Hospitals, warehouses and plant nurseries have staff who push loads along the same corridors all day. They need a person-following cart: a powered platform cart that follows a walking person, repeats taught routes and can be driven by hand. It must also tow the trolleys they already own, and roll freely by hand when it is out of service. Staff with ordinary hand tools must reach the inside.

We expect to build 200 a year. We are a small maker of mobility equipment, with our own assembly, welding and machine shop. Outside firms supply castings, forgings, mouldings, sheet work, printed parts, extrusions, gears, springs and electronics.

| Need | Target or limit |
|---|---|
| Payload | 120 kg, evenly spread |
| Towing | 300 kg trolley on level floor; 400 N pull at the hitch |
| Trolley's drawbar eye | 15 mm thick, 30 mm wide, 11 mm hole, 345 mm above the floor |
| Top speed | 7.5 km/h |
| Slope, laden | climb 6°, and hold there without power |
| Door sills | 20 mm |
| Stop from top speed, laden | within 1 m |
| Distance on one charge | 15 km |
| Supply | 24 V, for the chargers on site; 600 W drive |
| Overall size | at most 670 wide, 1,100 long, 1,100 high (mm) |
| Turning | on the spot in a 1.6 m circle |
| Load surface | at least 500 x 650 mm, 400 to 520 mm above the floor |
| Own mass | at most 80 kg |
| Surroundings | indoors, 0 to 40 °C, dripping water |
| Safety | to be assessed to ISO 3691-4 |
| Cost | €5,000 a cart to build; €60,000 for all tooling |

## Design

**What the slope and the sill ask**

I budget 65 kg for the cart, so it weighs 185 kg laden. On 6° it pulls back with 185 × 9.81 × sin 6° = 190 N. On wheels of 114 mm radius that is 22 N·m for both together. Rolling resistance of 2% adds 36 N. At 7.5 km/h the wheels turn at 175 rpm.

**Drive at the rear, casters in front**

A driven axle in the middle, with casters at both ends, would turn within about 0.6 m of its centre. On a rigid frame, though, a 20 mm sill under a caster lifts the driven wheels, so that layout needs springs.

I put the axle 535 mm behind the deck's front face and two casters ahead of it. The farthest point is then the hand control, 717 mm from the turning centre, which still fits the 1.6 m circle. The drive wheels carry 64% of the payload going forward and 70% in reverse, when the casters swing round.

Two rollers 200 mm behind the axle stop the cart tipping back. They hang 31 mm above the floor. Entering a 6° ramp uses 200 × sin 6° = 21 mm of that.

**A deck that lifts off like a seat**

Four fixed legs would need four openings in the cover and four joints to undo. I use one post, 35 x 3 mm, in a 42.4 mm seat tube with one cross bolt. A frame at the rear ties the deck to the chassis through the rollers' screws.

With the payload's centre 150 mm above the deck, a 0.3 g corner gives 354 N × 284 mm = 100 N·m at the seat tube's mouth. The post's section modulus is 2,225 mm³, so it sees 45 MPa. The seat tube's foot takes more: 354 N × 394 mm = 139 N·m. On the beam's bare 3 mm top wall that would give about 210 MPa, against 235 MPa yield, which is too little margin under the whole load.

So the seat tube stands on a plate of 100 x 50 x 10 mm, welded along its long edges over the beam's side walls. The same bending gives 210 × (3 / 10)² = 19 MPa there, or 38 MPa if the plate's edges only rest on the beam. The tube has 3,594 mm³ and sees 39 MPa at its weld. A left and a right corner in turn swing that by 78 MPa. I take 40 MPa at 2 million swings for such a fillet weld, so it stands 2,000,000 × (40 / 78)³ = 270,000 pairs of corners, or 100 a day for 2,700 days. The post's upper weld sees as much: 354 N × 249 mm on 2,225 mm³, or 40 MPa.

**Profile above, welded tube below**

The deck carries the mast, boxes, scanner, hitch and cables. Stock slotted profile, 30 mm series in 6063-T6, takes an M6 nut anywhere along its slots and needs no die, and most pieces are only sawn. A welded steel deck would need a bracket or hole for each item.

The chassis is welded. I count its side tubes as cantilevers from the cross beam that carry the casters, and leave out the help of the hoop round the batteries. In reverse each caster bears about 290 N at 366 mm: 106 N·m on 1,334 mm³, or 80 MPa. A threefold shock gives 240 MPa, just over the yield of S235, so these tubes are S355, 28 x 3 mm.

**Motors, gears and brakes**

A gearless hub motor needs a brake that holds 11 N·m in each wheel. Behind a 19:1 reduction 0.6 N·m is enough. A worm box would also reduce the speed, but wastes more of the battery. I choose two spur stages, 15:65 and 13:57 teeth.

Each 300 W brushed motor gives 0.83 N·m at 3,450 rpm. At the wheel that is 0.83 × 19 × 0.95 = 15 N·m. The pair's 30 N·m covers the 26 N·m of slope and rolling. At the controller's 50 A a wheel gets 45 N·m for short efforts.

At that peak the second stage carries 45 / 0.0356 = 1,260 N on a 13.5 mm face, about 225 MPa at the tooth root. Case-hardened 16MnCr5 takes that.

Spring-applied 2 N·m brakes sit on the motors. Together they hold 2 × 2 × 19 = 76 N·m, 3.5 times what the slope asks. Two levers release them for pushing. Each lever opens a switch in the contactor's circuit, so a released cart cannot drive.

**The wheel on its 17 mm shaft**

A drive wheel carries up to about 620 N, 38 mm outside the main bearing. That bends the shaft with 24 N·m, or 49 MPa, and 147 MPa under a threefold shock. Heat-treated 42CrMo4 suits it.

At 45 N·m the key presses with 5,300 N on 20 x 2 mm, or 132 MPa, and reverses. I keep that out of cast aluminium: a C45 flange takes the key, and five M6 screws pass the torque to the wheel.

**Seeing and stopping**

A laser scanner hangs under the deck's front, its window 311 to 341 mm above the floor. A rubber edge with a ribbon switch guards what lies below. The stop button, the edge's relay and both release switches lie in series with the contactor's coil. When it drops, drive power goes and the brakes close, without software.

**Where tooling money goes**

- The shroud and battery tub are vacuum formed in ABS. An injection mould for a skin over 400 mm wide and 600 mm long would take much of the tooling budget. Forming asks for draft and round edges.
- Corner covers, switch boxes and fenders are injection moulded, with 1° of draft on the covers and boxes.
- Gear cases are milled, 400 a year. Die castings would need a die, and still need their bearing seats bored.
- The drive wheels' hubs are sand cast in A356 and turned.
- Hangers, hitch jaws and straps are laser cut and bent.

Tyres, caster wheels, motors, brakes, joystick, scanner and controller are bought. Two 12 V 34 Ah lead-acid batteries weigh 21 kg. Lithium would be lighter, but the mass limit doesn't need it and the cost limit speaks against it.

**Cables that let the deck go**

Battery cables are 16 mm² and motor leads 6 mm². They stay on the base. Everything between base and deck runs in one trunk with one 12-pole plug at the rear panel. The cables of the joystick and route buttons run down the mast's slot and through the front rail.

**Assembly and service**

The chassis is welded, reamed and coated, then gets its casters. Drive units are built on the bench and lifted in from below. Wheels, controller, bumper, batteries and shroud follow. The deck is squared on a table and lowered on its post. Rear frame, electronics, rollers, hitch, mast, controls and deck plate finish the cart.

To open it, take out the post bolt and the two roller screws, unplug the trunk, free it from its hook and lift the deck. The shroud then comes off once its two screws, the release knobs and their nuts are out. Hex keys and two spanners, 8 and 13 mm, are enough. The breaker and fuse face rearward, below the shroud's edge.

**Check against the brief**

- **Payload 120 kg:** to be tested. The side tubes have margin, 240 MPa in a shock against 355. The welds of seat tube and post are estimated at 39 and 40 MPa in a 0.3 g corner, against 235 MPa yield. They bear the whole load, so they are the first thing to load, with repeated corners.
- **Towing:** missed with an empty deck. Rolling the laden cart and trolley takes 95 N, or 11 N·m of the 30. A jaw that takes all 400 N sees 400 × 19.5 / 105 = 74 MPa. Jaws 16 mm apart and a 10 mm pin suit the eye. The drives give 30 / 0.114 = 263 N steadily, so 400 N is a short pull. With an empty deck, 400 N at 345 mm height lifts the front with 138 N·m, and the cart's own weight counters only about (2 × 290 − 353) N × 0.534 m = 121; the rear rollers must then catch it. Ballast at the bumper must keep the casters down. The missing 17 N·m take 17 / (9.81 × 0.64) = 2.7 kg there, but that only balances a steady pull; a start tips the cart further, and the casters must still steer. How much it needs is to be worked out together with the caster brakes and the safety scanner, which also weigh on the front, as it also makes sills harder. The pull itself is to be tested.
- **Speed:** met by calculation. At full torque 3,450 / 19 = 182 rpm gives 7.8 km/h, against 7.5.
- **Slope:** met by calculation. Even with a cart of 80 kg, climbing asks 28 of 30 N·m and holding 23 of 76.
- **Sills:** to be tested. Casters carrying 700 N need about 640 N of push; the drives give 790 N, if the tyres grip. The drive wheels' own climb asks a grip of 65 / 94 = 0.69 on a hard edge; a tread or run-up for wet sills is to be worked out.
- **Stop within 1 m:** missed on a wet floor, to be tested on a dry one. I plan for 0.8 m, which asks 500 N from the rear tyres while weight runs forward. Tall loads will lengthen it. The payload alone takes 120 × 2.7 × 0.61 / 0.446 = 443 N off the 1,115 N they carry, so they need a grip of at least 0.74, too much for a wet floor. Even the full 1 m asks 401 / (1,115 − 356) = 0.53. With the 300 kg trolley it takes 485 × 2.17 = 1,050 N, beyond the brakes' 667, so a lower towing speed must be set. The casters must brake too when the contactor drops, yet release by hand, since the levers for pushing also drop it. Which brake does both, and how it fits the forks, is to be worked out.
- **15 km:** to be tested. Rolling takes 36 N × 15 km = 150 Wh of the nominal 816; losses and electronics come on top.
- **Supply:** met, 24 V and 2 × 300 W.
- **Size:** met in length and height, 600 x 998 x 995 mm; in a turn one caster swings out to 344 mm from the middle, which makes 644 wide. On reversing, both can swing out at once: 688 wide, which misses 670. The stems must move in 9 mm each, and the battery tub's front corners must then make room for the wheels, unless the buyer leaves the swing out of the limit.
- **Turning:** met, a circle of about 1.43 m.
- **Load surface:** met, a plate of 584 x 734 mm at 460 mm.
- **Mass:** 65 kg budgeted, before ballast, caster brakes and safety scanner; to be weighed with them.
- **Dripping water and temperature:** to be tested. The shroud's edge hangs outside the tub's rim, but overlaps it by less than 1 mm at the nose, where it must reach lower. The electronics tray's vents face down.
- **ISO 3691-4:** missed, and still to be assessed. Person detection runs through an ordinary computer, where I expect objections. The rubber edge gives only a few millimetres and protects only at a crawl. The scanner must be a safety-rated one, low enough to see someone lying down, with its own outputs in the contactor's circuit. Its place, and its view past the bumper and casters, are to be worked out.
- **Cost:** not costed, neither cart nor tooling; quotes must be asked for. Stock profile, formed skins, lead-acid batteries and bought wheelchair parts serve it; the safety scanner and caster brakes will strain it.
- **Following and taught routes:** not shown; the software is still to be proved.
- **Rolling by hand:** to be tested. Released wheels still turn gears and motors, whose drag is to be measured.

**Not yet fit to drive among people**

The model that follows still has unbraked casters, the plain scanner and no ballast. All three hold up its release, the ballast because the cart must tow.

design.py (build123d, millimetres) builds the pieces and their assembly, and ends with product, the parts list, where each made piece names the folder of its shop programs. Its other words: bodies: what moves as one, the first standing still; joins: how the copies of a body hold; joints: a tree, each at 0 in the pose drawn; holds_by: the pair that keeps a setting, or hand, or load; couples: gears, screws, belts and cables; followers: pushed along until they touch; rolls: how it runs on the floor; cables: drawn only; order: each copy with the way it comes from, and how far; show: about six seconds of the product at work; along: threaded on before the wire is fixed; carries: the load of its use; yearly: how many are made in a year; spec: the ratings, loads, sizes and flows of such a product; drives: what moves each axis; tools: tool points with their payload. Part 1 of 4:

FILE: design.py
"""Person-following cart, 120 kg class: a deck of slotted profile on a rear-drive base.

x points to the cart's left, y rearward from the deck's front face, z up from the floor.
"""
import math
from collections import defaultdict
from functools import cache

from build123d import *


# Slotted profile, 30 series with slot 8 for M6 slot nuts
CELL, SLOT, LIP = 30, 8.2, 2.1
SLOT_ROOM, SLOT_SHOULDER, SLOT_DEPTH = 16.5, 5, 9
CORE_HOLE, CORNER_HOLE, CORNER_HOLE_AT, PROFILE_R = 6.8, 3.6, 11.6, 2
END_THREAD, CAP_T = 20, 3
ANGLE_T, ANGLE_L, ANGLE_HOLE_AT = 4, 58, 15
GUSSET, GUSSET_W, GUSSET_T, GUSSET_HOLE_AT = 28, 20, 4, 19
CLEAR = {3: 3.4, 4: 4.5, 5: 5.5, 6: 6.6, 8: 9}  # clearance holes
COUNTERSINK = {5: 11.2, 6: 13.5}
PITCH = {1.6: 0.35, 3: 0.5, 4: 0.7, 5: 0.8, 6: 1, 8: 1.25, 10: 1.5, 12: 1.75}
LEAD_IN, SEAT_PLAY, JOURNAL_PRESS = 0.4, 0.01, 0.008  # chamfer at seats and shaft ends; how far a bearing's seat and its journal are over size
DRAFT = 1  # of moulded walls, in degrees
CLINCH = {4: (5.4, 7.9), 5: (6.4, 8.7)}  # shank and body of a clinch nut
LIMITER_FLANGE = 1  # a flanged steel sleeve takes the clamp of each screw that holds ABS

# Deck
DECK_W, DECK_L, DECK_TOP, PLATE_T, PLATE_INSET = 600, 750, 460, 3, 8
RAIL_TOP = DECK_TOP - PLATE_T
RAIL_LOW, RAIL_Z = RAIL_TOP - 2 * CELL, RAIL_TOP - CELL
CROSS_L, SIDE_L, SIDE_X = DECK_W - 2 * CELL, DECK_L - 2 * CELL, (DECK_W - CELL) / 2
FRONT_Y, REAR_Y = CELL / 2, DECK_L - CELL / 2
DECK_SCREWS = [(s * SIDE_X, y) for s in (1, -1) for y in (42, DECK_L / 2, DECK_L - 42)] + [(0, FRONT_Y), (0, REAR_Y)]
CORNER_R, CORNER_WALL, CORNER_GAP, PEG_L, LUG_L, CABLE_HOLE = 24, 2, 0.2, 8, 5, 20
LOOP_X, LOOP_W, LOOP_HOLES, LOOP_T = 148, 18, 98, 2
LOOP_PATH = [(-59, -1), (-36, -1), (-23, -14), (23, -14), (36, -1), (59, -1)]

# Post
POST_Y, POST_D, POST_WALL, POST_LEAD_IN = 392, 35, 3, 1
POST_PITCH, POST_PLATE, POST_PLATE_T, BLOCK_L = 70, (60, 94), 6, 100
CABLE_X, CABLE_Y, HOOK_X, HOOK_EAR, HOOK_T = 92, POST_Y + POST_PITCH / 2, -60, 15, 2
POST_TOP = RAIL_LOW - CELL - POST_PLATE_T
SEAT_D, SEAT_WALL, SEAT_TOP, POST_BOLT_Z, SEAT_BOLT_HOLE = 42.4, 3.2, 326, 302, 8.2

# Mast and controls
MAST_TOP, ARM_FROM, ARM_L, ARM_Y = 869, -12, 214, -2 * CELL
MAST_L = MAST_TOP - RAIL_LOW
MAST_WINDOW, MAST_WINDOW_L, MAST_WINDOW_Z, MAST_NOTCH = 18, 3, RAIL_Z + 3, (17, 6.5)  # where the cables leave the rear slot, below and on top
STICK_Y, STICK_PIVOT, STICK_TOP, STICK_SWING = -142, 924, 995, 20
POD_PLATE_W, POD_PLATE_FRONT, POD_PLATE_T = 44, -172, 4
POD_LOW, POD_SCREWS = MAST_TOP + POD_PLATE_T, [(11, -118), (-11, -118)]
POD_ROWS = [  # y, half width, bottom, top, seam
    (-181, 8, 886, 911, 897), (-179, 16, 877, 921, 897), (-172, 26, 869, 929, 899), (-160, 33, 866, 932, 903),
    (-142, 37, 866, 932, 908), (-124, 38, 866, 934, 913), (-106, 37, 874, 937, 918), (-86, 36, 893, 941, 923),
    (-68, 35, 905, 945, 928), (-48, 33, 913, 950, 934), (-28, 30, 921, 955, 940), (-16, 25, 929, 957, 944), (-9, 13, 939, 953, 946)]
POD_BEAD = (1.2, 2)  # how far the lip at the seam stands out, and its height
TIE_Y, TIE_SAG, TIE_W, TIE_T = (-86, -48), (2.15, 0.9), 4.8, 1.2
GUARD_W, GUARD_FOOT, GUARD_RINGS = 38, 3, [(-63, 28, 959), (-46, 39, 964)]  # y, outside and top of each ring
ROUTE_X, ROUTE_BOX, ROUTE_EARS, ROUTE_HOLES, ROUTE_PITCH = 116, (100, 54, 53), 146, 126, 26
LEGEND, LEGEND_T, LEGEND_Z, LEGEND_BAY = (80, 42), 1, 27, (84, 2)  # the plate, and the width and depth of its bay
STOP_X, STOP_BOX, STOP_EARS, STOP_HOLES = 113, (60, 50, 46), 122, 106
BOX_WALL, BOX_EAR_T, PANEL_HOLE, GLAND_Z, GLAND_NUT = 2.5, 3, 16.25, 24, (22, 5)
EAR_SLEEVE, EAR_HOLE = (11, CLEAR[6], BOX_EAR_T, 14), 11.3  # outside, bore, length and flange; it stands on both lips of the slot

# Scanner
SCANNER_Y, SCANNER_W, SCANNER_TOP, SCANNER_BODY, SCANNER_HEAD, SCANNER_HOLES = 66, 56, 372, 31, 30, 40
HANGER_W, HANGER_T, HANGER_HOLES, HANGER_FRONT, HANGER_REAR = 68, 3, 44, 31, 101
HANGER_HIGH, HANGER_LOW = RAIL_LOW - HANGER_T / 2, SCANNER_TOP + HANGER_T / 2
HANGER_PATH = [(0, HANGER_HIGH), (HANGER_FRONT, HANGER_HIGH), (HANGER_FRONT, HANGER_LOW), (HANGER_REAR, HANGER_LOW), (HANGER_REAR, HANGER_LOW + 16)]

# Rear frame, electronics and hitch
REAR_W, LOWER_Z = 390, 62
REAR_POST_X, LOWER_TOP = (REAR_W - CELL) / 2, LOWER_Z + CELL / 2
REAR_POST_L, UPRIGHT_L = RAIL_LOW - LOWER_TOP, RAIL_TOP - CAP_T - LOWER_TOP + CELL
PANEL_LOW, PANEL_T, PANEL_SCREWS_Z = 250, 2, (260, 384)
REFLECTORS, REFLECTOR_H, REFLECTOR_T = {"Wide reflector": (140, 50), "Narrow reflector": (74, 20)}, 145, 0.3  # middle and width
GROMMET_Z, GROMMET_HOLE, SOCKET_X, SOCKET_M, SOCKET_BACK, SOCKET_NUT, PLUG_L = 379, 25, -45, 20, 14, (25, 3), 46  # the tray's cable entries
TRAY_W, TRAY_H, TRAY_D, TRAY_T, TRAY_SCREW_X = 260, 142, 28, 1.5, 95
BOARD, BOARD_HOLES, BOARD_AT, BOARD_T = (120, 80), (112, 72), (60, -14), 1.6
COMPUTER, COMPUTER_HOLES, COMPUTER_AT = (90, 64), (82, 56), (-68, -14)
PLUGS, PLUG_Y, HOST_PLUG_X = {"trunk": -36, "stop": -13, "route": 4, "joystick": 25, "scanner": 41}, 30, -53  # the board's sockets
STANDOFF_D, STANDOFF_L = 4.2, 8
HITCH_Z, HITCH_GAP, JAW_T, JAW_REACH, JAW_H, PIN_AT, PIN_D = 345, 16, 3, 30, 32, 19, 10
HITCH_PIN = [(0, -75), (3, -75), (PIN_D / 2, -70), (PIN_D / 2, 0), (9, 0), (9, 4), (6, 7), (6, 19), (5, 20), (0, 20)]
PIN_EYE_Z, PIN_EYE, PIN_RING, RING_DROOP = 14, 4, (25, 1.6), 45
R_CLIP_D, R_CLIP_L, R_CLIP_HOLE, R_CLIP_Z = 2, 41, 2.5, -(HITCH_GAP + 2 * JAW_T + 3.5)  # DIN 11024, under the lower jaw

# Chassis
TUBE_D, TUBE_WALL, TUBE_X, TUBE_Z, TUBE_KNEE_Y, TUBE_END_Y, TUBE_BEND_R = 28, 3, 196, 195, 135, 590, 84
FRAME_LOW = TUBE_Z - TUBE_D / 2
HOOP_D, HOOP_WALL, HOOP_X, HOOP_Y, HOOP_R, HOOP_VENT = 20, 2, 136, 46, 45, 5
HOOP_Z, HOOP_TOP = FRAME_LOW + HOOP_D / 2, FRAME_LOW + HOOP_D
BEAM_W, BEAM_H, BEAM_WALL, BEAM_L, DRAIN = 50, 25, 3, 380, 6
SEAT_PLATE, SEAT_PLATE_T = (100, BEAM_W), 10  # takes the seat tube's load to the beam's side walls
BEAM_FRONT, BEAM_TOP = POST_Y - BEAM_W / 2, FRAME_LOW + BEAM_H
POST_LOW = BEAM_TOP + SEAT_PLATE_T  # post and seat tube stand on the seat plate, with their cross holes in line
TAB_T, TAB_BOLTS = 6, [(141, 43), (163, 66)]
TAB_OUTLINE = [(124, 30, 4), (150, 30, 4), (216, 88), (216, 116), (124, 116)]  # before it is fitted to the tubes
REAR_TUBE, REAR_TUBE_Z, SQUARE_WALL = 30, 95, 2
TIP_ARM_W, TIP_ARM_H, TIP_ARM_PAST = 20, 25, 16
SHIM_T, SHIM_GRIP = 1.5, 12  # the play each side of the rear frame, which a shim fills
TIP_ARM_X = (REAR_W + TIP_ARM_W) / 2 + SHIM_T
REAR_TUBE_L = 2 * TIP_ARM_X + TIP_ARM_W + 7
ROLLER_D, ROLLER_W, ROLLER_R, ROLLER_PLAY, BUSH_D, BUSH_L = 62, 20, 8, 0.2, 12, 21
ROLLER_BUSH = (BUSH_D, 8.2, BUSH_L)
CRUSH_SLEEVE, SLEEVE_HOLE, SLEEVE_GROOVE = (BUSH_D, 8.5, TIP_ARM_W), BUSH_D + 0.1, 15  # the countersinks take the welds, dressed flush
MOUNT_T, MOUNT_TOP, MOUNT_LOW, MOUNT_FRONT = 5, 203, 58, BEAM_FRONT + BEAM_W
SHELF_Y, SHELF_T, SHELF_LOW, SHELF_TOP, SHELF_LIP = 545, 3, 104, 180, 18  # controller plate
CONTROLLER, CONTROLLER_HOLES, CONTROLLER_Z = (150, 64, 38), 166, 146
CONTACTOR_X, FUSE_X, BREAKER_X, UNIT_H, STUD_H = 113, 153, -125, 40, 24  # on the plate's back
CONTACTOR_STUDS, BREAKER_STUDS = [(-11, 15), (11, 41)], [(21, 18), (-21, 18)]  # beside the unit's middle, and behind the plate
JUNCTION, JUNCTION_HOLES, JUNCTION_Z = (76, 40, 28), 88, 192  # on the plate's front
EAR_PITCH, EAR_T = 52, 3  # screws of contactor, fuse holder and breaker

# Casters
STEM_X, STEM_Y, FORK_TOP, TRAIL, CASTER_R, CASTER_W, CASTER_RIM = 224, 45, 165, 44, 76, 50, 57
FORK_W, FORK_T, FORK_BEND, STEM_HOLE, AXLE_HOLE = 68, 4, 7.5, 12.3, 8.3
CHEEK = [(-22, 1, 0), (27, 1, 0), (27, -14, 10), (62, -52, 50), (62, -108, 24), (14, -108, 40), (-22, -68, 30)]
CHEEK_SLOT, CHEEK_SLOT_W = ((9, -39), (20, -65)), 14
HEAD_D, HEAD_LOW, HEAD_L, HEAD_WELL, HEAD_WELL_L, HEAD_DOME = 32, 170, 52, 28, 11.3, 8
STEM_BUSH, STEM_FLANGE, STEM_FLOAT = (16, 18, 12), (24, 1), 0.3  # flanged bush: bore, outside and length, and its flange
HEAD_LAND, HEAD_BORE = HEAD_L - HEAD_WELL_L, STEM_BUSH[1]
SHIELD_D, SHIELD_T = 30, HEAD_LOW - FORK_TOP - STEM_FLANGE[1]
STEM_SLEEVE = (STEM_BUSH[0] - 0.04, 12.1, HEAD_LAND + 2 * STEM_FLANGE[1] + STEM_FLOAT)  # a sleeve's outside, bore and length
AXLE_SPACER, AXLE_SLEEVE = (12, 8.2, 4), (12, 8.2, 38)  # the hub is wider than its tyre, so the spacers slide in beside it
BEARINGS = {"608": (8, 22, 7), "6001": (12, 28, 8), "6203": (17, 40, 12)}
SEATS = {size: (outside + SEAT_PLAY, width) for size, (_, outside, width) in BEARINGS.items()}  # H7: the outer rings slide in

# Drive units. In a unit z runs outward along the axle from the case's inner face, and x rearward.
AXLE_Y, WHEEL_R, CASE_X = 535, 114, 182
MOTOR_AT = (-64, 0)
FIRST_MODULE, FIRST_TEETH, SECOND_MODULE, SECOND_TEETH = 0.8, (15, 65), 1.25, (13, 57)  # 19:1
SHIFT, BACKLASH = 0.3, 0.06
FIRST_A, SECOND_A = FIRST_MODULE * sum(FIRST_TEETH) / 2, SECOND_MODULE * sum(SECOND_TEETH) / 2
LAY_X = (FIRST_A**2 - SECOND_A**2 - MOTOR_AT[0] ** 2) / (-2 * MOTOR_AT[0])
LAY_AT = (LAY_X, math.sqrt(SECOND_A**2 - LAY_X**2))
CASE_L, CASE_FLOOR, CASE_FLANGE, CASE_FRONT, CASE_REAR, CASE_HALF, CASE_R = 38, 11, 12, -110, 46, 53, 9
CASE_LUG, CASE_LUG_D = (-109, 0), 16
CASE_ROOMS, ROOM_FILLET = [(MOTOR_AT, 38), (LAY_AT, 29), ((0, 0), 39)], 9
PILOT_D, MOTOR_PCD, RELIEF = 26, 54, 5
MOTOR_SCREWS = [(MOTOR_AT[0] + MOTOR_PCD / 2 * math.cos(math.radians(a)), MOTOR_PCD / 2 * math.sin(math.radians(a))) for a in (135, 225, 315)]
COVER_SCREWS = [(x, s * y) for x, y in ((-101, 44), (-62, 46), (37, 44)) for s in (1, -1)] + [CASE_LUG]
MOUNT_SCREWS = [(x, s * y) for x, y in ((-6, 46), (38, 30)) for s in (1, -1)]
DOWELS, DOWEL_D, DOWEL_L, DOWEL_HOLE, DOWEL_PRESS, DOWEL_PLAY = [(-86, -44), (18, 45)], 4, 12, 8, 0.02, 0.02
MOUNT_THREAD, LAY_SUNK, END_FLOAT = 13, 0.5, 0.3  # the float keeps the cover from squeezing the bearings
COVER_T, COVER_BOSS, COVER_BOSS_L, LAY_BOSS, LAY_BOSS_L, COVER_LIP = 6, 50, 22, 30, 11, 28
SEAL, SEAL_TO = (22, 35, 7), 20
PINION_Z, PINION_W, PINION_BORE = 12.5, 10, 6
FIRST_Z, FIRST_W, FIRST_BORE, PRESS = 13.5, 9, 11, 0.03
LAY_PINION, GEAR_Z, GEAR_TEETH, GEAR_BOSS, GEAR_COLLAR = (22.5, 37.5), 16, (7.5, 21), 30, 23
GEAR_L = CASE_L - GEAR_Z
LAY_JOURNAL, LAY_SHOULDER = BEARINGS["608"][0] + JOURNAL_PRESS, CASE_L + LAY_SUNK - END_FLOAT
LAY_STEPS = [(LAY_JOURNAL, 4, CASE_FLOOR), (FIRST_BORE + PRESS, CASE_FLOOR, LAY_PINION[0]), (SECOND_MODULE * (SECOND_TEETH[0] + 2 + 2 * SHIFT), *LAY_PINION),
             (FIRST_BORE, LAY_PINION[1], LAY_SHOULDER), (LAY_JOURNAL, LAY_SHOULDER, 45.5)]  # diameter, from, to
SHAFT_D, GEAR_BORE, HUB_FROM, HUB_TO, NUT_THREAD_END = 17, 17.03, 64, 94, 95.7
SHAFT_STEPS = [(12 + JOURNAL_PRESS, 3.5, CASE_FLOOR), (16, CASE_FLOOR, 12), (22, 12, GEAR_Z), (SHAFT_D + JOURNAL_PRESS, GEAR_Z, 52),
               (SHAFT_D - 0.02, 52, HUB_TO - 1), (12, HUB_TO - 1, 113)]
KEY, KEY_DEPTH, KEYWAY_TO, KEYS = 5, 3, 10.8, [(27, 20), (79, 25)]  # DIN 6885 keys 5 x 5: middle, length
SEAL_SLEEVE = (SEAL[0], SHAFT_D + 0.05, HUB_FROM - CASE_L - BEARINGS["6203"][2])
BELL_D, BELL_L, CAN_D, CAN_L, OUTLET_Z, OUTLET_H = 90, 40, 80, 84, 85, 4
BRAKE_D, BRAKE_L, BRAKE_PCD, BRAKE_BORE, BRAKE_HUB, BRAKE_KEY, CAM_T = 76, 32, 66, 10, (18, 14), (3, 10, 1.8), 7  # its key's width, length and depth
BRAKE_Z = BELL_L + CAN_L
CUP_BORE, CUP_L, CUP_LAP, CUP_T, CUP_R, CUP_ROD_HOLE, CUP_LEAD_HOLE = CAN_D + 0.3, 61, 8, 1.5, 14, 16, 12
BRAKE_BOSS, BRAKE_PILOT, READER_D, READER_H, READER_HOLES, MAGNET_BORE = (32, CAM_T + 0.2), 19, 36, 9, 25, 8  # the encoder's seat on the brake's back
SWITCH, SWITCH_BELOW, SWITCH_HOLES, SWITCH_HINGE, SWITCH_REACH = (12.8, 6.5, 5.8), 1.5, 6.5, (-5.4, 5.3), 10.8  # microswitch 13 x 6
SWITCH_AT, SWITCH_PRESSED, SWITCH_FREE, CAM_ARM = 27.5, 3.5, 12.5, 10  # its radius on the brake, its lever's slopes, and the arm that presses it
ROD_Z, ROD_D, ROD_FROM, ROD_L, ROD_THREAD, KNOB_THREAD, LEVER_SWING = BRAKE_Z + BRAKE_L + CAM_T / 2, 5, 22, 153, 13, 8, 5

# Drive wheels, in the unit's frame
TYRE_FROM, TYRE_TO, BEAD_FROM, BEAD_TO, BEAD_R, BEAD_SQUEEZE, BEAD_STRETCH, RIM_R = 47, 117, 55, 107, 76, 1, 2, 85
BEAD_HEEL = 5  # the radius between bead seat and rim flange, which backs the scallops
HUB_FACE, HUB_WEB, BARREL_IN, HUB_BOSS, HUB_SEAT, NUT_WELL = 113, 101, 70, 64, 76, 34
FLANGE_STEPS = [(30, HUB_FROM, 70), (62, 70, HUB_SEAT), (NUT_WELL - 0.04, HUB_SEAT, 82), (30, 82, HUB_TO)]  # nose, flange, pilot and body
FLANGE_PCD, FLANGE_THREAD = 48, 13
CAP_BARB, CAP_NECK = NUT_WELL + 1, NUT_WELL - 0.2
HUB_CAP = [(NUT_WELL - 0.6, -13), (CAP_BARB, -10), (CAP_BARB, -9.5), (CAP_NECK, -8.7), (CAP_NECK, 0), (38, 0), (38, 1.8), (36.8, 2.4)]  # diameter and height
CAP_GROOVE = (CAP_BARB + 0.4, HUB_FACE - 12.95, HUB_FACE - 8.8)  # in the nut's well, for the cap's barbs
HUB_CAP_ROOM, CAP_GAP, PRY_NOTCH = (31.5, 0.5), 16, (6, 1)  # two gaps across the skirt leave four fingers; the notch takes a screwdriver's blade
SCALLOPS, SCALLOP_DEPTH, RIM_PCD, RIM_THREAD, RIM_RING_T, RIM_RING_BORE, SIPES = 5, 7, 136, 12, 2, 120, 24

# Battery tub
TUB_WALL, TUB_LOW, TUB_BAND, TUB_RIM, TUB_DRAFT = 3, 66, 143, 244, 3
TUB_W, TUB_L, TUB_Y, TUB_STEP = 205, 270, 207, 8
SKIRT_FOOT = [(-116, 36, 40), (116, 36, 40), (150, 130, 200), (152, 361, 24), (-152, 361, 24), (-150, 130, 200)]
TONGUE_Y, TONGUE_LEAN, TONGUE_W, BADGE, BADGE_T = 25, 5, 136, (118, 32), 1
BATTERY = (195, 130, 165)  # size U1
BATTERY_Y = (TUB_Y - BATTERY[1] / 2, TUB_Y + BATTERY[1] / 2)
BATTERY_TOP = TUB_LOW + TUB_WALL + BATTERY[2]
STRAP_W, STRAP_T, STRAP_Y = 24, 2, (BATTERY_Y[0] + 12, BATTERY_Y[1] - 12)
FOAM, FOAM_SQUEEZE = (80, STRAP_W, 10), 3  # under each strap; it takes up the 2 by which batteries differ
STRAP_LOW = BATTERY_TOP + FOAM[2] - FOAM_SQUEEZE
STRAP_TOP = STRAP_LOW + STRAP_T
TERMINAL_X, TERMINAL_OFF, CLIP_X = 76, 40, 39
CLIP_D, CLIP_W, CLIP_T, CLIP_REACH = 8, 10, 1.2, 12
STRAP_NUT_X = CLIP_X + CLIP_REACH

# Shroud and fenders
SHROUD_WALL, NOSE_Y, NOSE_R, NOSE_DRAFT, NOSE_EDGE = 3, 8, 690, 7.5, 5.5
TRIM_Z, TRIM_SLOPE = 244, 4.1  # height of the lower edge at y = 0, and its fall in degrees
SHROUD_ROWS = {  # y: half a section as (x, z), from the crown outward
    -5: [(0, 284), (55, 284), (98, 283), (113, 278), (128, 262), (139, 246), (144, 230), (149, 190)],
    60: [(0, 292), (55, 291), (98, 288), (117, 281), (138, 266), (152, 251), (159, 233), (165, 190)],
    130: [(0, 297), (55, 296), (98, 291), (121, 284), (147, 268), (163, 250), (170, 230), (175, 190)],
    210: [(0, 297), (55, 295), (98, 290), (124, 283), (152, 267), (169, 248), (176, 228), (181, 190)],
    290: [(0, 292), (55, 290), (98, 285), (124, 278), (152, 263), (170, 245), (177, 225), (182, 190)],
    360: [(0, 285), (55, 283), (96, 277), (122, 269), (150, 255), (170, 239), (180, 220), (187, 190)],
    420: [(0, 277), (52, 275), (92, 268), (118, 259), (148, 246), (178, 232), (200, 214), (212, 190)],
    480: [(0, 266), (50, 263), (86, 256), (112, 247), (145, 238), (182, 229), (205, 213), (216, 190)],
    545: [(0, 251), (48, 248), (82, 242), (108, 234), (138, 225), (165, 215), (185, 203), (196, 186)],
    605: [(0, 230), (45, 228), (76, 222), (100, 215), (124, 206), (144, 198), (160, 189), (170, 176)],
    665: [(0, 192), (42, 190), (70, 185), (90, 179), (108, 172), (124, 165), (136, 158), (146, 148)]}
GROOVE_X, GROOVE_Z, GROOVE_RISE = 47, 270, 0.135
SADDLE_R, SADDLE_X, ARCH_R, ARCH_X, SHROUD_X = 126, 150, 140, 200, 226
SHROUD_SCREW_X, SHROUD_SCREW_HOLE, DIMPLE_Z, MOTOR_Y, LEVER_X = 125, 8.5, 237, AXLE_Y + MOTOR_AT[0], CASE_X - ROD_Z
SHROUD_SLEEVE = (8, CLEAR[5], SHROUD_WALL, 12)  # outside, bore, length and flange
TRUNK_AT, TRUNK_NOTCH, LEVER_SLOT = (-16, 372), (18, 11), (36, 9)  # a slot's ends stop a lever that is forced
SHROUD_OPENINGS = {  # place, length and width; they are cut square to the rim
    "post": ((0, POST_Y, 280), 46, 46), "trunk cable": ((TRUNK_AT[0], TRUNK_AT[1] + 2, 283), *TRUNK_NOTCH),
    "left lever": ((LEVER_X, MOTOR_Y, 266), *LEVER_SLOT), "right lever": ((-LEVER_X, MOTOR_Y, 266), *LEVER_SLOT),
    "left screw": ((SHROUD_SCREW_X, AXLE_Y, DIMPLE_Z - 1.5), SHROUD_SCREW_HOLE, SHROUD_SCREW_HOLE),
    "right screw": ((-SHROUD_SCREW_X, AXLE_Y, DIMPLE_Z - 1.5), SHROUD_SCREW_HOLE, SHROUD_SCREW_HOLE)}
ACCENT_T, ACCENT_LOW, ACCENT_EDGE, ACCENT_PLAY, TAPE, GLUE = 1.2, 255, 4, 0.4, 0.2, 0.1  # the accents lie on mounting tape, the fenders in glue
ACCENT_PLAN = [(81, 0), (150, 0), (142, 40), (133, 100), (117, 200), (96, 304), (81, 310)]
FENDER_T, FENDER_SPAN, FENDER_LEAN, FENDER_FROM, FENDER_TO, FENDER_BEND = 2.5, 101, 5, 208, 290, 10

# Bumper
CROSSBAR_L, CROSSBAR_Y, CROSSBAR_SCREWS, CARRIER_T = 250, 30, (79, 113), 6
CROSSBAR_TOP = FRAME_LOW - CARRIER_T
CARRIER_OUTLINE = [(67, 16), (138, 16), (180, 62), (160, 84), (122, 44), (67, 44)]
BAR_L, BAR_Y, BAR_Z = 392, -108, 75
BAR_FRONT, BUMPER_ARM_L = BAR_Y - CELL / 2, CROSSBAR_Y - BAR_Y - CELL
DROP_L = CROSSBAR_TOP - BAR_Z - CELL / 2
VISOR, VISOR_T, VISOR_TILT, VISOR_TAB_H, VISOR_TAB_W, VISOR_TAB_T, VISOR_SCREW = (430, 50), 1.5, 24, 22, 18, 2, 11
EDGE_X, EDGE_SWEEP, EDGE_LOW, EDGE_H, EDGE_DEPTH, EDGE_WALL, EDGE_BEND = 216, 50, 59, 27, 12, 3, 14  # the wings stop 6 short of the casters' swing
EDGE_R, EDGE_CUFF = 6, (4, 1)  # the cuff at each end: its width, and how far it stands out
STRIP_T, STRIP_SCREWS, EDGE_LEAD_X, EDGE_LEAD_HOLE = 8, (-140, 0, 140), -68, 8  # a wing bears 1400 N at its tip, the drives push 790
RIBBON_T, RIBBON_W, RIB_W, RIB_GAP = 4, 14, 8, 0.4  # the switch, and the rubber's rib that presses it
CABLE_BUSH_L = {CABLE_HOLE: CELL - 1, EDGE_LEAD_HOLE: CELL + STRIP_T - 1}  # the lead's bush lines bar and strip
RIBBON_TAPE, RIBBON_SHORT = 0.8, 8  # foam tape lets the PVC grow 0.3 at each end; the switch ends short of the strip
RIBBON_LOW = EDGE_LOW + (EDGE_H - RIBBON_W) / 2

CUT = Mode.SUBTRACT
ON_BASE = (Align.CENTER, Align.CENTER, Align.MIN)


# ---------------------------------------------------------------- features that many pieces share

def rod(d, z0, z1, at=(0, 0), mode=Mode.ADD):
    with Locations((*at, z0)):
        Cylinder(d / 2, z1 - z0, align=ON_BASE, mode=mode)


def block(x0, x1, y0, y1, z0, z1, mode=Mode.ADD):
    with Locations((x0, y0, z0)):
        Box(x1 - x0, y1 - y0, z1 - z0, align=Align.MIN, mode=mode)


def seat(origin, z, x=None):
    """The place at origin whose z axis, and x axis if given, point as named."""
    return Location(Plane(origin, x_dir=x, z_dir=z))


def bore(d, origin, way, length, mode=CUT):
    with Locations(seat(origin, way)):
        Cylinder(d / 2, length, align=ON_BASE, mode=mode)


def drilled(d, origin, way, depth):
    """A blind hole that ends in the drill's point."""
    bore(d, origin, way, depth)
    with Locations(seat(Vector(origin) + Vector(way) * depth, way)):
        Cone(d / 2, 0, 0.18 * d, align=ON_BASE, mode=CUT)


def tapped(d, origin, way, depth):
    drilled(d - PITCH[d], origin, way, depth + 3 * PITCH[d])
    bore(d, origin, way, depth)


def outline(corners, plane=Plane.XY):
    """A sketch through corners (x, y) or (x, y, radius)."""
    with BuildSketch(plane) as sketch:
        Polygon(*[c[:2] for c in corners], align=None)
        for x, y, r in (c for c in corners if len(c) > 2 and c[2]):
            fillet(sketch.vertices().sort_by_distance((x, y, 0))[0], r)
    return sketch.sketch


def rounded(w, h, r, plane=Plane.XY, at=(0, 0)):
    with BuildSketch(plane) as sketch:
        with Locations(at):
            RectangleRounded(w, h, r)
    return sketch.sketch


def turned(corners, mode=Mode.ADD):
    revolve(outline(corners, Plane.XZ), Axis.Z, mode=mode)


def stepped(steps, edge=LEAD_IN):
    """Half the outline of a shaft from its steps (diameter, from, to), with both ends chamfered."""
    points = list(dict.fromkeys((d / 2, z) for d, *ends in steps for z in ends))
    (r0, z0), (r1, z1) = points[0], points[-1]
    return [(0, z0), (r0 - edge, z0), (r0, z0 + edge), *points[1:-1], (r1, z1 - edge), (r1 - edge, z1), (0, z1)]


def folded(path, t, r, plane):
    """The edge view of a strip of thickness t whose middle follows path, with inner bend radius r."""
    points = [Vector(p) for p in path]
    ways = [(b - a).normalized() for a, b in zip(points, points[1:])]
    sides = []
    for side in (1, -1):
        corners = []
        for p, a, b in zip(points, [ways[0], *ways], [*ways, ways[-1]]):
            shift = Vector(-a.Y - b.Y, a.X + b.X) / (1 + a.dot(b)) * (side * t / 2)
            turn = a.cross(b).Z * side
            corners.append(((p + shift).X, (p + shift).Y, 0 if abs(turn) < 1e-6 or not r else r if turn > 0 else r + t))
        sides.append(corners)
    return outline(sides[0] + sides[1][::-1], plane)


def tip_d(module, teeth, shift):
    return module * (teeth + 2 + 2 * shift)


def gear_sketch(module, teeth, shift, z):
    """Involute teeth, 20 degrees, with a tooth on the x axis."""
    alpha, pitch_r = math.radians(20), module * teeth / 2
    base, tip, root = pitch_r * math.cos(alpha), tip_d(module, teeth, shift) / 2, pitch_r - module * (1.25 - shift)
    involute = lambda a: math.tan(a) - a
    thick = module * (math.pi / 2 + 2 * shift * math.tan(alpha)) - BACKLASH
    half = lambda r: thick / (2 * pitch_r) + involute(alpha) - involute(math.acos(min(base / r, 1)))
    start = max(base, root)
    at = lambda r, side, k: Vector(r, 0).rotate(Axis.Z, 360 * k / teeth + side * math.degrees(half(r)))
    edges = []
    for k in range(teeth):
        for side in (-1, 1):
            edges.append(Edge.make_three_point_arc(at(start, side, k), at((start + tip) / 2, side, k), at(tip, side, k)))
            if start > root:
                edges.append(Edge.make_line(at(root, side, k), at(start, side, k)))
        edges += [Edge.make_line(at(tip, -1, k), at(tip, 1, k)), Edge.make_line(at(root, 1, k), at(root, -1, k + 1))]
    with BuildSketch(Plane.XY.offset(z)) as sketch:
        add(Face(Wire(edges)))
    return sketch.sketch


# ---------------------------------------------------------------- slotted profiles

def cells(count):
    return [(k - (count - 1) / 2) * CELL for k in range(count)]


@cache
def profile_section(count):
    """30 x 30, 30 x 60 or 30 x 90, wide along x."""
    face, floor = CELL / 2, SLOT_ROOM / 2 - (SLOT_DEPTH - SLOT_SHOULDER)
    half = [(SLOT / 2, face + 1), (SLOT / 2, face - LIP), (SLOT_ROOM / 2, face - LIP), (SLOT_ROOM / 2, face - SLOT_SHOULDER), (floor, face - SLOT_DEPTH)]
    void = [(4.6, 12.8), (4.6, 9), (8.8, 4.8)]
    with BuildSketch() as section:
        RectangleRounded(count * CELL, CELL, PROFILE_R)
        xs = cells(count)
        for x, turn in [(x, turn) for x in xs for turn in (0, 180)] + [(xs[0], 90), (xs[-1], -90)]:
            with Locations(Location((x, 0), turn)):
                Polygon(*half, *[(-u, v) for u, v in half[::-1]], align=None, mode=CUT)
        with Locations([(x, 0) for x in xs]):
            Circle(CORE_HOLE / 2, mode=CUT)
        with GridLocations(2 * (xs[-1] + CORNER_HOLE_AT), 2 * CORNER_HOLE_AT, 2, 2):
            Circle(CORNER_HOLE / 2, mode=CUT)
        side = void + [(u, -v) for u, v in void[::-1]]
        for x in xs[:-1]:
            with Locations((x + CELL / 2, 0)):
                Polygon(*side, *[(-u, v) for u, v in side[::-1]], align=None, mode=CUT)
    return section.sketch


def profile(count, length, threads=()):
    """A length of profile along z; threads: the ends (0 or length) whose cores are tapped M8."""
    with BuildPart() as rail:
        extrude(profile_section(count), length, dir=(0, 0, 1))
        for z in threads:
            for x in cells(count):
                bore(8, (x, 0, z), (0, 0, -1 if z else 1), END_THREAD)
    return rail.part


def make_cross_rail():
    return profile(2, CROSS_L)


def make_front_rail():
    with BuildPart() as rail:
        add(profile(2, CROSS_L))
        bore(CABLE_HOLE, (0, -CELL / 2, CROSS_L / 2), (0, 1, 0), CELL)  # the mast's cables pass here
    return rail.part


def make_side_rail():
    return profile(2, SIDE_L)


def make_post_block():
    with BuildPart() as rail:
        add(profile(2, BLOCK_L))
        for x in cells(2):
            for z in (BLOCK_L - POST_PITCH, BLOCK_L + POST_PITCH):
                bore(CLEAR[6], (x, -CELL / 2, z / 2), (0, 1, 0), CELL)
    return rail.part


def make_mast():
    with BuildPart() as mast:
        add(profile(1, MAST_L, [MAST_L]))
        drilled(MAST_WINDOW, (0, CELL / 2, MAST_WINDOW_Z - RAIL_LOW), (0, -1, 0), MAST_WINDOW_L)  # lets the cables out from under the slot's lips
    return mast.part


def make_top_arm():
    return profile(2, ARM_L)


def make_rear_post():
    return profile(1, REAR_POST_L)


def make_lower_rail():
    return profile(1, REAR_W, [0, REAR_W])


def make_hitch_upright():
    return profile(3, UPRIGHT_L)


def make_bumper_crossbar():
    with BuildPart() as rail:
        add(profile(1, CROSSBAR_L))
        for x in cells(2):  # lets the key through to the drop's two screws
            bore(CLEAR[6], (0, -CELL / 2, CROSSBAR_L / 2 + x), (0, 1, 0), CELL)
    return rail.part


def make_bumper_drop():
    return profile(2, DROP_L, [0])


def make_bumper_arm():
    return profile(2, BUMPER_ARM_L)


def make_bumper_bar():
    with BuildPart() as rail:
        add(profile(1, BAR_L, [0, BAR_L]))
        bore(EDGE_LEAD_HOLE, (-CELL / 2, 0, BAR_L / 2 + EDGE_LEAD_X), (1, 0, 0), CELL)  # for the switch's lead
    return rail.part


def make_corner_angle():
    with BuildPart() as angle:
        extrude(outline([(0, 0), (CELL, 0), (CELL, ANGLE_T), (ANGLE_T, ANGLE_T), (ANGLE_T, CELL), (0, CELL)]), ANGLE_L / 2, both=True)
        for z in cells(2):
            bore(CLEAR[6], (ANGLE_HOLE_AT, 0, z), (0, 1, 0), ANGLE_T)
            bore(CLEAR[6], (0, ANGLE_HOLE_AT, z), (1, 0, 0), ANGLE_T)
    return angle.part


# ---------------------------------------------------------------- deck, post and rear frame

def make_deck_plate():
    with BuildPart() as plate:
        extrude(rounded(DECK_W - 2 * PLATE_INSET, DECK_L - 2 * PLATE_INSET, 14, at=(0, DECK_L / 2)), PLATE_T)
        for at in DECK_SCREWS:
            rod(CLEAR[6], 0, PLATE_T, at, CUT)
    return plate.part


def corner_lump(inset, start=0):
    """The corner cover's outside, or its inside with the wall as inset."""
    front, back, far = inset - CELL / 2, CELL / 2 - CORNER_GAP - inset, CELL - inset
    with BuildPart() as lump:
        extrude(outline([(start, front), (far, front, CORNER_R - inset), (far, CELL), (start, CELL)]), CELL + 1, both=True)
        extrude(outline([(front, far), (front, -far), (back, -far), (back, far)], Plane.YZ.offset(start)), 2 * CELL, dir=(1, 0, 0), taper=DRAFT, mode=Mode.INTERSECT)
    return lump.part


def make_corner_cover():
    """Fills the corner between two rail ends; its hollow pegs press into the cores of the cross rail at -x, and two lugs hook in the side rail's slots."""
    r = lambda x: CORE_HOLE / 2 + 0.05 + x * math.tan(math.radians(DRAFT))
    with BuildPart() as pegs:
        for z in cells(2):
            half = [(2.1, -PEG_L), (r(-PEG_L) - 0.4, -PEG_L), (r(0.8 - PEG_L), 0.8 - PEG_L), (r(CELL), CELL), (0, CELL), (0, 24), (1.6, 24)]
            revolve(outline(half, Plane((0, 0, z), x_dir=(0, 1, 0), z_dir=(0, 0, -1))), Axis((0, 0, z), (1, 0, 0)))
        add(corner_lump(CORNER_WALL / 2, -2 * PEG_L), mode=Mode.INTERSECT)
    with BuildPart() as cover:
        add(corner_lump(0))
        add(corner_lump(CORNER_WALL), mode=CUT)
        add(pegs.part)
        for z in cells(2):
            lug = [(CELL / 2 + y, z + s * CORNER_WALL / 2) for y, s in ((-1.5, 1), (LUG_L, 1), (LUG_L, -1), (-1.5, -1))]
            extrude(outline(lug, Plane.YZ), SLOT_DEPTH - 0.3, dir=(1, 0, 0), taper=DRAFT)
    return cover.part


def make_grip_loop():
    with BuildPart() as loop:
        extrude(folded(LOOP_PATH, LOOP_T, LOOP_T, Plane.XZ), LOOP_W / 2, both=True)
        for s in (1, -1):
            rod(CLEAR[6], -LOOP_T, 0, (s * LOOP_HOLES / 2, 0), CUT)
    return loop.part


def make_scanner_hanger():
    with BuildPart() as hanger:
        extrude(folded(HANGER_PATH, HANGER_T, HANGER_T, Plane.YZ), HANGER_W / 2, both=True)
        for s in (1, -1):
            rod(CLEAR[6], RAIL_LOW - HANGER_T, RAIL_LOW, (s * HANGER_HOLES / 2, FRONT_Y), CUT)
            rod(CLEAR[3], SCANNER_TOP, SCANNER_TOP + HANGER_T, (s * SCANNER_HOLES / 2, SCANNER_Y), CUT)
    return hanger.part


def make_post_plate():
    with BuildPart() as plate:
        extrude(rounded(*POST_PLATE, 6), POST_PLATE_T)
        with GridLocations(CELL, POST_PITCH, 2, 2):
            Hole(CLEAR[6] / 2)
        Hole(5)  # vents the post while it is welded
    return plate.part


def make_post():
    r, length = POST_D / 2, POST_TOP - POST_LOW
    with BuildPart() as tube:
        turned([(r - POST_WALL, 0), (r - POST_LEAD_IN, 0), (r, POST_LEAD_IN), (r, length), (r - POST_WALL, length)])
        bore(CLEAR[8], (0, -POST_D, POST_BOLT_Z - POST_LOW), (0, 1, 0), 2 * POST_D)
    return tube.part


def make_seat_plate():
    """Welded along its long edges into the beam's round corners."""
    with BuildPart() as plate:
        extrude(rounded(*SEAT_PLATE, 4), SEAT_PLATE_T)
        rod(DRAIN, 0, SEAT_PLATE_T, mode=CUT)
    return plate.part


def make_seat_tube():
    r, length = SEAT_D / 2 - SEAT_WALL, SEAT_TOP - POST_LOW
    with BuildPart() as tube:
        turned([(r, 0), (SEAT_D / 2, 0), (SEAT_D / 2, length), (r + POST_LEAD_IN, length), (r, length - POST_LEAD_IN)])
        bore(SEAT_BOLT_HOLE, (0, -SEAT_D, POST_BOLT_Z - POST_LOW), (0, 1, 0), 2 * SEAT_D)
    return tube.part


def make_rear_panel():
    with BuildPart() as panel:
        extrude(rounded(REAR_W, RAIL_LOW - PANEL_LOW, 4, at=(0, (RAIL_LOW + PANEL_LOW) / 2)), PANEL_T)
        for s in (1, -1):
            for z in PANEL_SCREWS_Z:
                rod(CLEAR[6], 0, PANEL_T, (s * REAR_POST_X, z), CUT)
        rod(GROMMET_HOLE, 0, PANEL_T, (0, GROMMET_Z), CUT)
        rod(SOCKET_M + 0.3, 0, PANEL_T, (SOCKET_X, GROMMET_Z), CUT)
    return panel.part


def grid(at, pitch):
    return [(at[0] + i * pitch[0] / 2, at[1] + j * pitch[1] / 2) for i in (1, -1) for j in (1, -1)]


def make_electronics_tray():
    """Open toward +z, where the rear panel closes it; the wall at +y hangs under the rear rail."""
    t, gap = TRAY_T, 2 * TRAY_T + 0.5
    channel = lambda size: [(t / 2 - size / 2, TRAY_D), (t / 2 - size / 2, t / 2), (size / 2 - t / 2, t / 2), (size / 2 - t / 2, TRAY_D)]
    with BuildPart() as tray:
        extrude(folded(channel(TRAY_W), t, t, Plane.XZ), TRAY_H / 2 - gap, both=True)
        extrude(folded(channel(TRAY_H), t, t, Plane.YZ), TRAY_W / 2 - gap, both=True)
        for at in grid(BOARD_AT, BOARD_HOLES) + grid(COMPUTER_AT, COMPUTER_HOLES):
            rod(STANDOFF_D, 0, t, at, CUT)
        for s in (1, -1):
            bore(CLEAR[6], (s * TRAY_SCREW_X, TRAY_H / 2, TRAY_D - CELL / 2), (0, -1, 0), t)
            bore(10, (s * TRAY_SCREW_X, -TRAY_H / 2, TRAY_D - CELL / 2), (0, 1, 0), t)  # lets the driver through
        with BuildSketch(Plane.XZ.offset(TRAY_H / 2)):  # vents in the floor
            with Locations((0, 16)), GridLocations(20, 1, 9, 1):
                SlotOverall(14, 4, rotation=90)
        extrude(amount=-t, mode=CUT)
    return tray.part


def make_io_board():
    with BuildPart() as board:
        extrude(rounded(*BOARD, 2), BOARD_T)
        with GridLocations(*BOARD_HOLES, 2, 2):
            Hole(1.6)
    return board.part


def make_hitch_jaw():
    """Its back lies on the upright at y = 0; the drawbar's eye lies below z = 0."""
    with BuildPart() as jaw:
        extrude(folded([(JAW_T / 2, JAW_H), (JAW_T / 2, JAW_T / 2), (JAW_REACH, JAW_T / 2)], JAW_T, JAW_T, Plane.YZ), 1.5 * CELL, both=True)
        extrude(outline([(-45, -1), (45, -1), (45, 8), (20, JAW_REACH, 10), (-20, JAW_REACH, 10), (-45, 8)]), JAW_H, mode=Mode.INTERSECT)
        rod(PIN_D + 0.5, 0, JAW_T, (0, PIN_AT), CUT)
        for x in cells(3):
            bore(CLEAR[6], (x, 0, JAW_H - 11), (0, 1, 0), JAW_T)
    return jaw.part


def make_hitch_pin():
    with BuildPart() as pin:
        turned(HITCH_PIN)
        bore(PIN_EYE, (-10, 0, PIN_EYE_Z), (1, 0, 0), 20)
        bore(R_CLIP_HOLE, (-PIN_D, 0, R_CLIP_Z), (1, 0, 0), 2 * PIN_D)
    return pin.part


def make_roller():
    with BuildPart() as roller:
        turned([(0, 0), (ROLLER_D / 2, 0, ROLLER_R), (ROLLER_D / 2, ROLLER_W, ROLLER_R), (0, ROLLER_W)])
        rod(BUSH_D + ROLLER_PLAY, 0, ROLLER_W, mode=CUT)
    return roller.part


def sleeve(outside, inside, length):
    with BuildPart() as ring:
        rod(outside, 0, length)
        chamfer(ring.edges().filter_by(GeomType.CIRCLE), 0.3)
        rod(inside, 0, length, mode=CUT)
    return ring.part


def limiter(outside, inside, length, flange):
    """Stands on z = 0, through plastic as thick as its length; the screw clamps steel, and the flange keeps the plastic."""
    with BuildPart() as ring:
        rod(outside, 0, length)
        rod(flange, length, length + LIMITER_FLANGE)
        rod(inside, 0, length + LIMITER_FLANGE, mode=CUT)
    return ring.part


def make_ear_sleeve():
    return limiter(*EAR_SLEEVE)


def make_shroud_sleeve():
    return limiter(*SHROUD_SLEEVE)


def make_roller_bush():
    return sleeve(*ROLLER_BUSH)


def make_crush_sleeve():
    """Welded through the tip arm and dressed flush, so that the roller's screw can be drawn tight."""
    return sleeve(*CRUSH_SLEEVE)


def make_rail_shim():
    """The roller's screw, which is z, goes through it; it is picked from 1, 1.5 and 2 thick to fill the gap, and held by its tab."""
    with BuildPart() as shim:
        extrude(rounded(CELL, CELL + SHIM_GRIP, 4, at=(0, SHIM_GRIP / 2)), SHIM_T)
        rod(CLEAR[8], 0, SHIM_T, mode=CUT)
    return shim.part


# ---------------------------------------------------------------- controls

def make_joystick_plate():
    with BuildPart() as plate:
        extrude(rounded(POD_PLATE_W, -POD_PLATE_FRONT, 4, at=(0, POD_PLATE_FRONT / 2)), POD_PLATE_T)
        rod(CLEAR[8], 0, POD_PLATE_T, (0, -CELL / 2), CUT)
        extrude(rounded(MAST_NOTCH[0], 2 * MAST_NOTCH[1], 2), POD_PLATE_T, mode=CUT)  # the cables go down here
        for y in cells(2):
            rod(CLEAR[6], 0, POD_PLATE_T, (0, ARM_Y + y), CUT)
        for at in POD_SCREWS:
            rod(CLEAR[5], 0, POD_PLATE_T, at, CUT)
    return plate.part


def box_lump(size, inset):
    """A switch box's outside, or its inside with the wall as inset."""
    w, d, h = size
    with BuildPart() as lump:
        extrude(rounded(w - 2 * inset, d - 2 * inset, 5 - inset), h - inset, taper=DRAFT)
        fillet(lump.edges().group_by(Axis.Z)[-1], 3.2 - inset)
    return lump.part


def route_lump(inset):
    """The route box's front wall stands back between two posts, for the legend plate."""
    (w, back), lean = LEGEND_BAY, math.tan(math.radians(DRAFT))
    with BuildPart() as lump:
        add(box_lump(ROUTE_BOX, inset))
        low = BOX_EAR_T - inset
        extrude(rounded(w + 2 * inset, 40, 1 + inset, Plane.XY.offset(low), (0, back + inset + low * lean - ROUTE_BOX[1] / 2 - 20)), ROUTE_BOX[2], taper=-DRAFT, mode=CUT)
    return lump.part


def box_hood(size, ears, holes, buttons, lump):
    """A switch box as moulded: a hood with two ears, open toward the profile that it stands on."""
    with BuildPart() as hood:
        add(lump(0))
        extrude(rounded(ears, size[1] - 2, 4), BOX_EAR_T)
        add(lump(BOX_WALL), mode=CUT)
        for at in grid((0, 0), (holes, CELL)):
            rod(EAR_HOLE, 0, BOX_EAR_T, at, CUT)
        for x in buttons:
            rod(PANEL_HOLE, size[2] - BOX_WALL, size[2], (x, 0), CUT)
    return hood.part

def gland_seat(size, side):
    """On the outside of the hood's end wall, facing out."""
    lean = math.radians(DRAFT)
    return Plane((side * (size[0] / 2 - GLAND_Z * math.tan(lean)), 0, GLAND_Z), x_dir=(0, 1, 0), z_dir=(side * math.cos(lean), 0, math.sin(lean)))


def stop_hood():
    return box_hood(STOP_BOX, STOP_EARS, STOP_HOLES, [0], lambda inset: box_lump(STOP_BOX, inset))


def route_hood():
    return box_hood(ROUTE_BOX, ROUTE_EARS, ROUTE_HOLES, [-ROUTE_PITCH, 0, ROUTE_PITCH], route_lump)


def make_legend_plate():
    with BuildPart() as plate:
        extrude(rounded(*LEGEND, 4), LEGEND_T)
    return plate.part


def with_gland_hole(hood, wall):
    with BuildPart() as box:
        add(hood)
        bore(PANEL_HOLE, wall.origin + wall.z_dir, -wall.z_dir, BOX_WALL + 2)
    return box.part


def make_stop_box():
    return with_gland_hole(stop_hood(), gland_seat(STOP_BOX, 1))


def make_route_box():
    return with_gland_hole(route_hood(), gland_seat(ROUTE_BOX, -1))


def pod_ring(y, half, low, top, seam):
    """A section of the pod: two shells that lean in from their seam."""
    arcs = []
    for rise, lean in ((top - seam, 0.14), (low - seam, 0.2)):
        side = [(1, 0), (1 - 0.5 * lean, 0.45), (0.93 - lean, 0.86), (0.45, 0.99), (0, 1)]
        points = [(s * half * u, y, seam + rise * v) for s, part in ((1, side), (-1, side[-2::-1])) for u, v in part]
        arcs.append(Edge.make_spline([Vector(p) for p in points], parameters=list(range(len(points)))))
    return Wire(arcs)


@cache
def pod_skin(grow=0.0):
    return Solid.make_loft([pod_ring(y, half + grow, low - grow, top + grow, seam) for y, half, low, top, seam in POD_ROWS])


def pod_bead():
    """The lip where the two shells meet."""
    (out, height), ends = POD_BEAD, {POD_ROWS[0][0]: -1, POD_ROWS[-1][0]: 1}
    with BuildPart() as bead:
        loft([rounded(2 * (half + out), height, 0.4 * height, Plane.XZ.offset(-y - out * ends.get(y, 0)), (0, seam)) for y, half, _, _, seam in POD_ROWS])
    return bead.part


def make_joystick_pod():
    with BuildPart() as chin:  # holds the charging socket
        extrude(outline([(-182, 857, 9), (-158, 855, 30), (-128, 862), (-128, POD_LOW + 3), (-165, POD_LOW + 3), (-170, 886), (-182, 886, 7)], Plane.YZ), 19, both=True)
        fillet([e for f in chin.faces().filter_by(Axis.X) for e in f.edges() if e.center().Y < -129 and e.center().Z < POD_LOW + 2], 4)
    with BuildPart() as pod:
        add([pod_skin(), pod_bead()])
        block(-50, 50, -200, 0, POD_LOW - 20, POD_LOW, CUT)
        add(chin.part)
        block(-30, 30, POD_PLATE_FRONT - 0.5, 0, MAST_TOP - 0.3, POD_LOW, CUT)
        bore(15, (0, -183, 871), (0, 1, 0), 3)
        with Locations((0, STICK_Y, STICK_PIVOT)):
            Sphere(15.1, mode=CUT)
            with Locations((0, 0, 2)):
                Cone(14, 40, 14, align=ON_BASE, mode=CUT)
        for at in POD_SCREWS:
            rod(5, POD_LOW, POD_LOW + 10, at, CUT)
    return pod.part


def make_gimbal():
    with BuildPart() as ring:
        Sphere(15)
        Sphere(12.1, mode=CUT)
        rod(32, -6, 4, mode=Mode.INTERSECT)
    return ring.part


def make_joystick():
    """Knob and bellows, about the gimbal's centre."""
    top = STICK_TOP - STICK_PIVOT
    with BuildPart() as stick:
        Sphere(12)
        turned([(0, 8), (8, 8), (10, 11), (24, 15.5, 2), (12, 20, 1), (22, 24.5, 2), (12, 29, 1), (25, 33, 2), (7, 44, 6), (9.5, top - 12, 30), (7.5, top, 4), (0, top)])
    return stick.part


def pod_row(y):
    return next(row for row in POD_ROWS if row[0] == y)


def tie_sketch(y, grow):
    """Drawn tight round the pod, and over the guard's foot."""
    _, half, low, top, seam = pod_row(y)
    under = low - TIE_SAG[TIE_Y.index(y)]
    side = [(0.45 * half, under, 20), (0.77 * half, under + 0.09 * (seam - low), 6), (0.92 * half, seam - 0.5 * (seam - low), 20), (half + POD_BEAD[0] + 0.7, seam, 3),
            (0.95 * half, seam + 0.5 * (top - seam), 10), (0.8 * half, top - 0.6, 4), (GUARD_W / 2 + 1, top + GUARD_FOOT, 1)]
    with BuildSketch(Plane.XZ.offset(-y)) as loop:
        add(outline(side + [(-x, z, r) for x, z, r in side[::-1]]))
        if grow:
            offset(amount=grow)
    return loop.sketch


def make_pod_tie(y):
    with BuildPart() as tie:
        extrude(tie_sketch(y, TIE_T), TIE_W / 2, both=True)
        _, half, _, _, seam = pod_row(y)
        block(half + 2, half + 6.5, y - 4, y + 4, seam - 1, seam + 6)  # ratchet head
        extrude(tie_sketch(y, 0), TIE_W, both=True, mode=CUT)
    return tie.part


def make_button_guard():
    """A collar and a lip that keep a sleeve or a load off the pod's keys; the ties pass over its two feet."""
    with BuildPart() as guard:
        for y, d, top in GUARD_RINGS:
            rod(d, 930, top, (0, y))
        block(-8, 8, TIE_Y[0] + 3, GUARD_RINGS[0][0], 930, GUARD_RINGS[0][2] - 9)
        for y, d, top in GUARD_RINGS:
            rod(d - 6, 930, top + 8, (0, y), CUT)
        for y in TIE_Y:
            floor = pod_row(y)[3] + GUARD_FOOT
            block(-GUARD_W / 2, GUARD_W / 2, y - 5, y + 5, 930, floor)
            block(-30, 30, y - TIE_W / 2 - 0.3, y + TIE_W / 2 + 0.3, floor, floor + 2.5, CUT)
        add(pod_skin(0.03), mode=CUT)
    return guard.part


# ---------------------------------------------------------------- chassis

def bent_tube(corners, d, wall, r):
    with BuildPart() as tube:
        with BuildLine() as path:
            FilletPolyline(*corners, radius=r)
        with BuildSketch(Plane(corners[0], z_dir=Vector(corners[1]) - Vector(corners[0]))):
            Circle(d / 2)
            Circle(d / 2 - wall, mode=CUT)
        sweep(path=path.line)
    return tube.part


TUBE_TOE = math.atan2(STEM_X - TUBE_X, TUBE_KNEE_Y - STEM_Y)
TUBE_START = 9  # from the head tube's axis
TUBE_PATH = [(0, TUBE_START, 0), (0, (TUBE_KNEE_Y - STEM_Y) / math.cos(TUBE_TOE), 0)]
TUBE_PATH.append(((TUBE_END_Y - TUBE_KNEE_Y) * math.sin(TUBE_TOE), TUBE_PATH[1][1] + (TUBE_END_Y - TUBE_KNEE_Y) * math.cos(TUBE_TOE), 0))
HOOP_PATH = [(HOOP_X, BEAM_FRONT, 0), (HOOP_X, HOOP_Y, 0), (-HOOP_X, HOOP_Y, 0), (-HOOP_X, BEAM_FRONT, 0)]


def make_side_tube():
    """From the head tube, whose axis is z; turned over, it serves the other side."""
    with BuildPart() as tube:
        add(bent_tube(TUBE_PATH, TUBE_D, TUBE_WALL, TUBE_BEND_R))
        rod(HEAD_D, -TUBE_D, TUBE_D, mode=CUT)
    return tube.part


def make_hoop():
    with BuildPart() as hoop:
        add(bent_tube(HOOP_PATH, HOOP_D, HOOP_WALL, HOOP_R))
        for s in (1, -1):
            for y in STRAP_Y:
                rod(CLEAR[5], -HOOP_D, HOOP_D, (s * HOOP_X, y), CUT)
        bore(HOOP_VENT, (0, HOOP_Y, 0), (0, -1, 0), HOOP_D)
    return hoop.part


def box_tube(w, h, wall, x0, x1):
    with BuildPart() as tube:
        extrude(rounded(w, h, 1.5 * wall, Plane.YZ.offset(x0)), x1 - x0)
        extrude(rounded(w - 2 * wall, h - 2 * wall, 0.5 * wall, Plane.YZ.offset(x0)), x1 - x0, mode=CUT)
    return tube.part


def make_cross_beam():
    with BuildPart() as beam:
        add(box_tube(BEAM_W, BEAM_H, BEAM_WALL, -BEAM_L / 2, BEAM_L / 2))
        for s in (1, -1):
            bore(TUBE_D, (s * TUBE_X, -BEAM_W, (TUBE_D - BEAM_H) / 2), (0, 1, 0), 2 * BEAM_W)
        rod(DRAIN, -BEAM_H, BEAM_H, mode=CUT)  # drains the seat tube
    return beam.part


def make_rear_tube():
    return box_tube(REAR_TUBE, REAR_TUBE, SQUARE_WALL, -REAR_TUBE_L / 2, REAR_TUBE_L / 2)


TIP_RUN, TIP_FALL = REAR_Y - TUBE_END_Y - REAR_TUBE, REAR_TUBE_Z - LOWER_Z
TIP_ARM_L, TIP_SLOPE = math.hypot(TIP_RUN, TIP_FALL), math.degrees(math.atan2(TIP_FALL, TIP_RUN))


def make_tip_arm():
    with BuildPart() as arm:
        add(box_tube(TIP_ARM_W, TIP_ARM_H, SQUARE_WALL, -10, TIP_ARM_L + TIP_ARM_PAST))
        split(bisect_by=Plane((0, 0, 0), z_dir=(TIP_RUN, 0, TIP_FALL)))
        with Locations(*[seat((TIP_ARM_L, s * TIP_ARM_W / 2, 0), (0, s, 0)) for s in (1, -1)]):
            CounterSinkHole(SLEEVE_HOLE / 2, SLEEVE_GROOVE / 2, TIP_ARM_W / 2, 90)
    return arm.part


def make_head_tube():
    """One bore, H7, takes both flanged bushes; the nut and the cap lie in the well above it."""
    with BuildPart() as tube:
        rod(HEAD_D, 0, HEAD_L)
        rod(HEAD_BORE, 0, HEAD_L, mode=CUT)
        rod(HEAD_WELL, HEAD_LAND, HEAD_L, mode=CUT)
        rims = tube.edges().filter_by(GeomType.CIRCLE)
        chamfer([e for e in rims if e.radius > HEAD_BORE / 2 + 1 and abs(e.arc_center.Z - HEAD_LAND) > 1], LEAD_IN)
        chamfer([e for e in tube.edges().filter_by(GeomType.CIRCLE) if e.radius < HEAD_BORE / 2 + 0.1], STEM_FLANGE[1])
    return tube.part
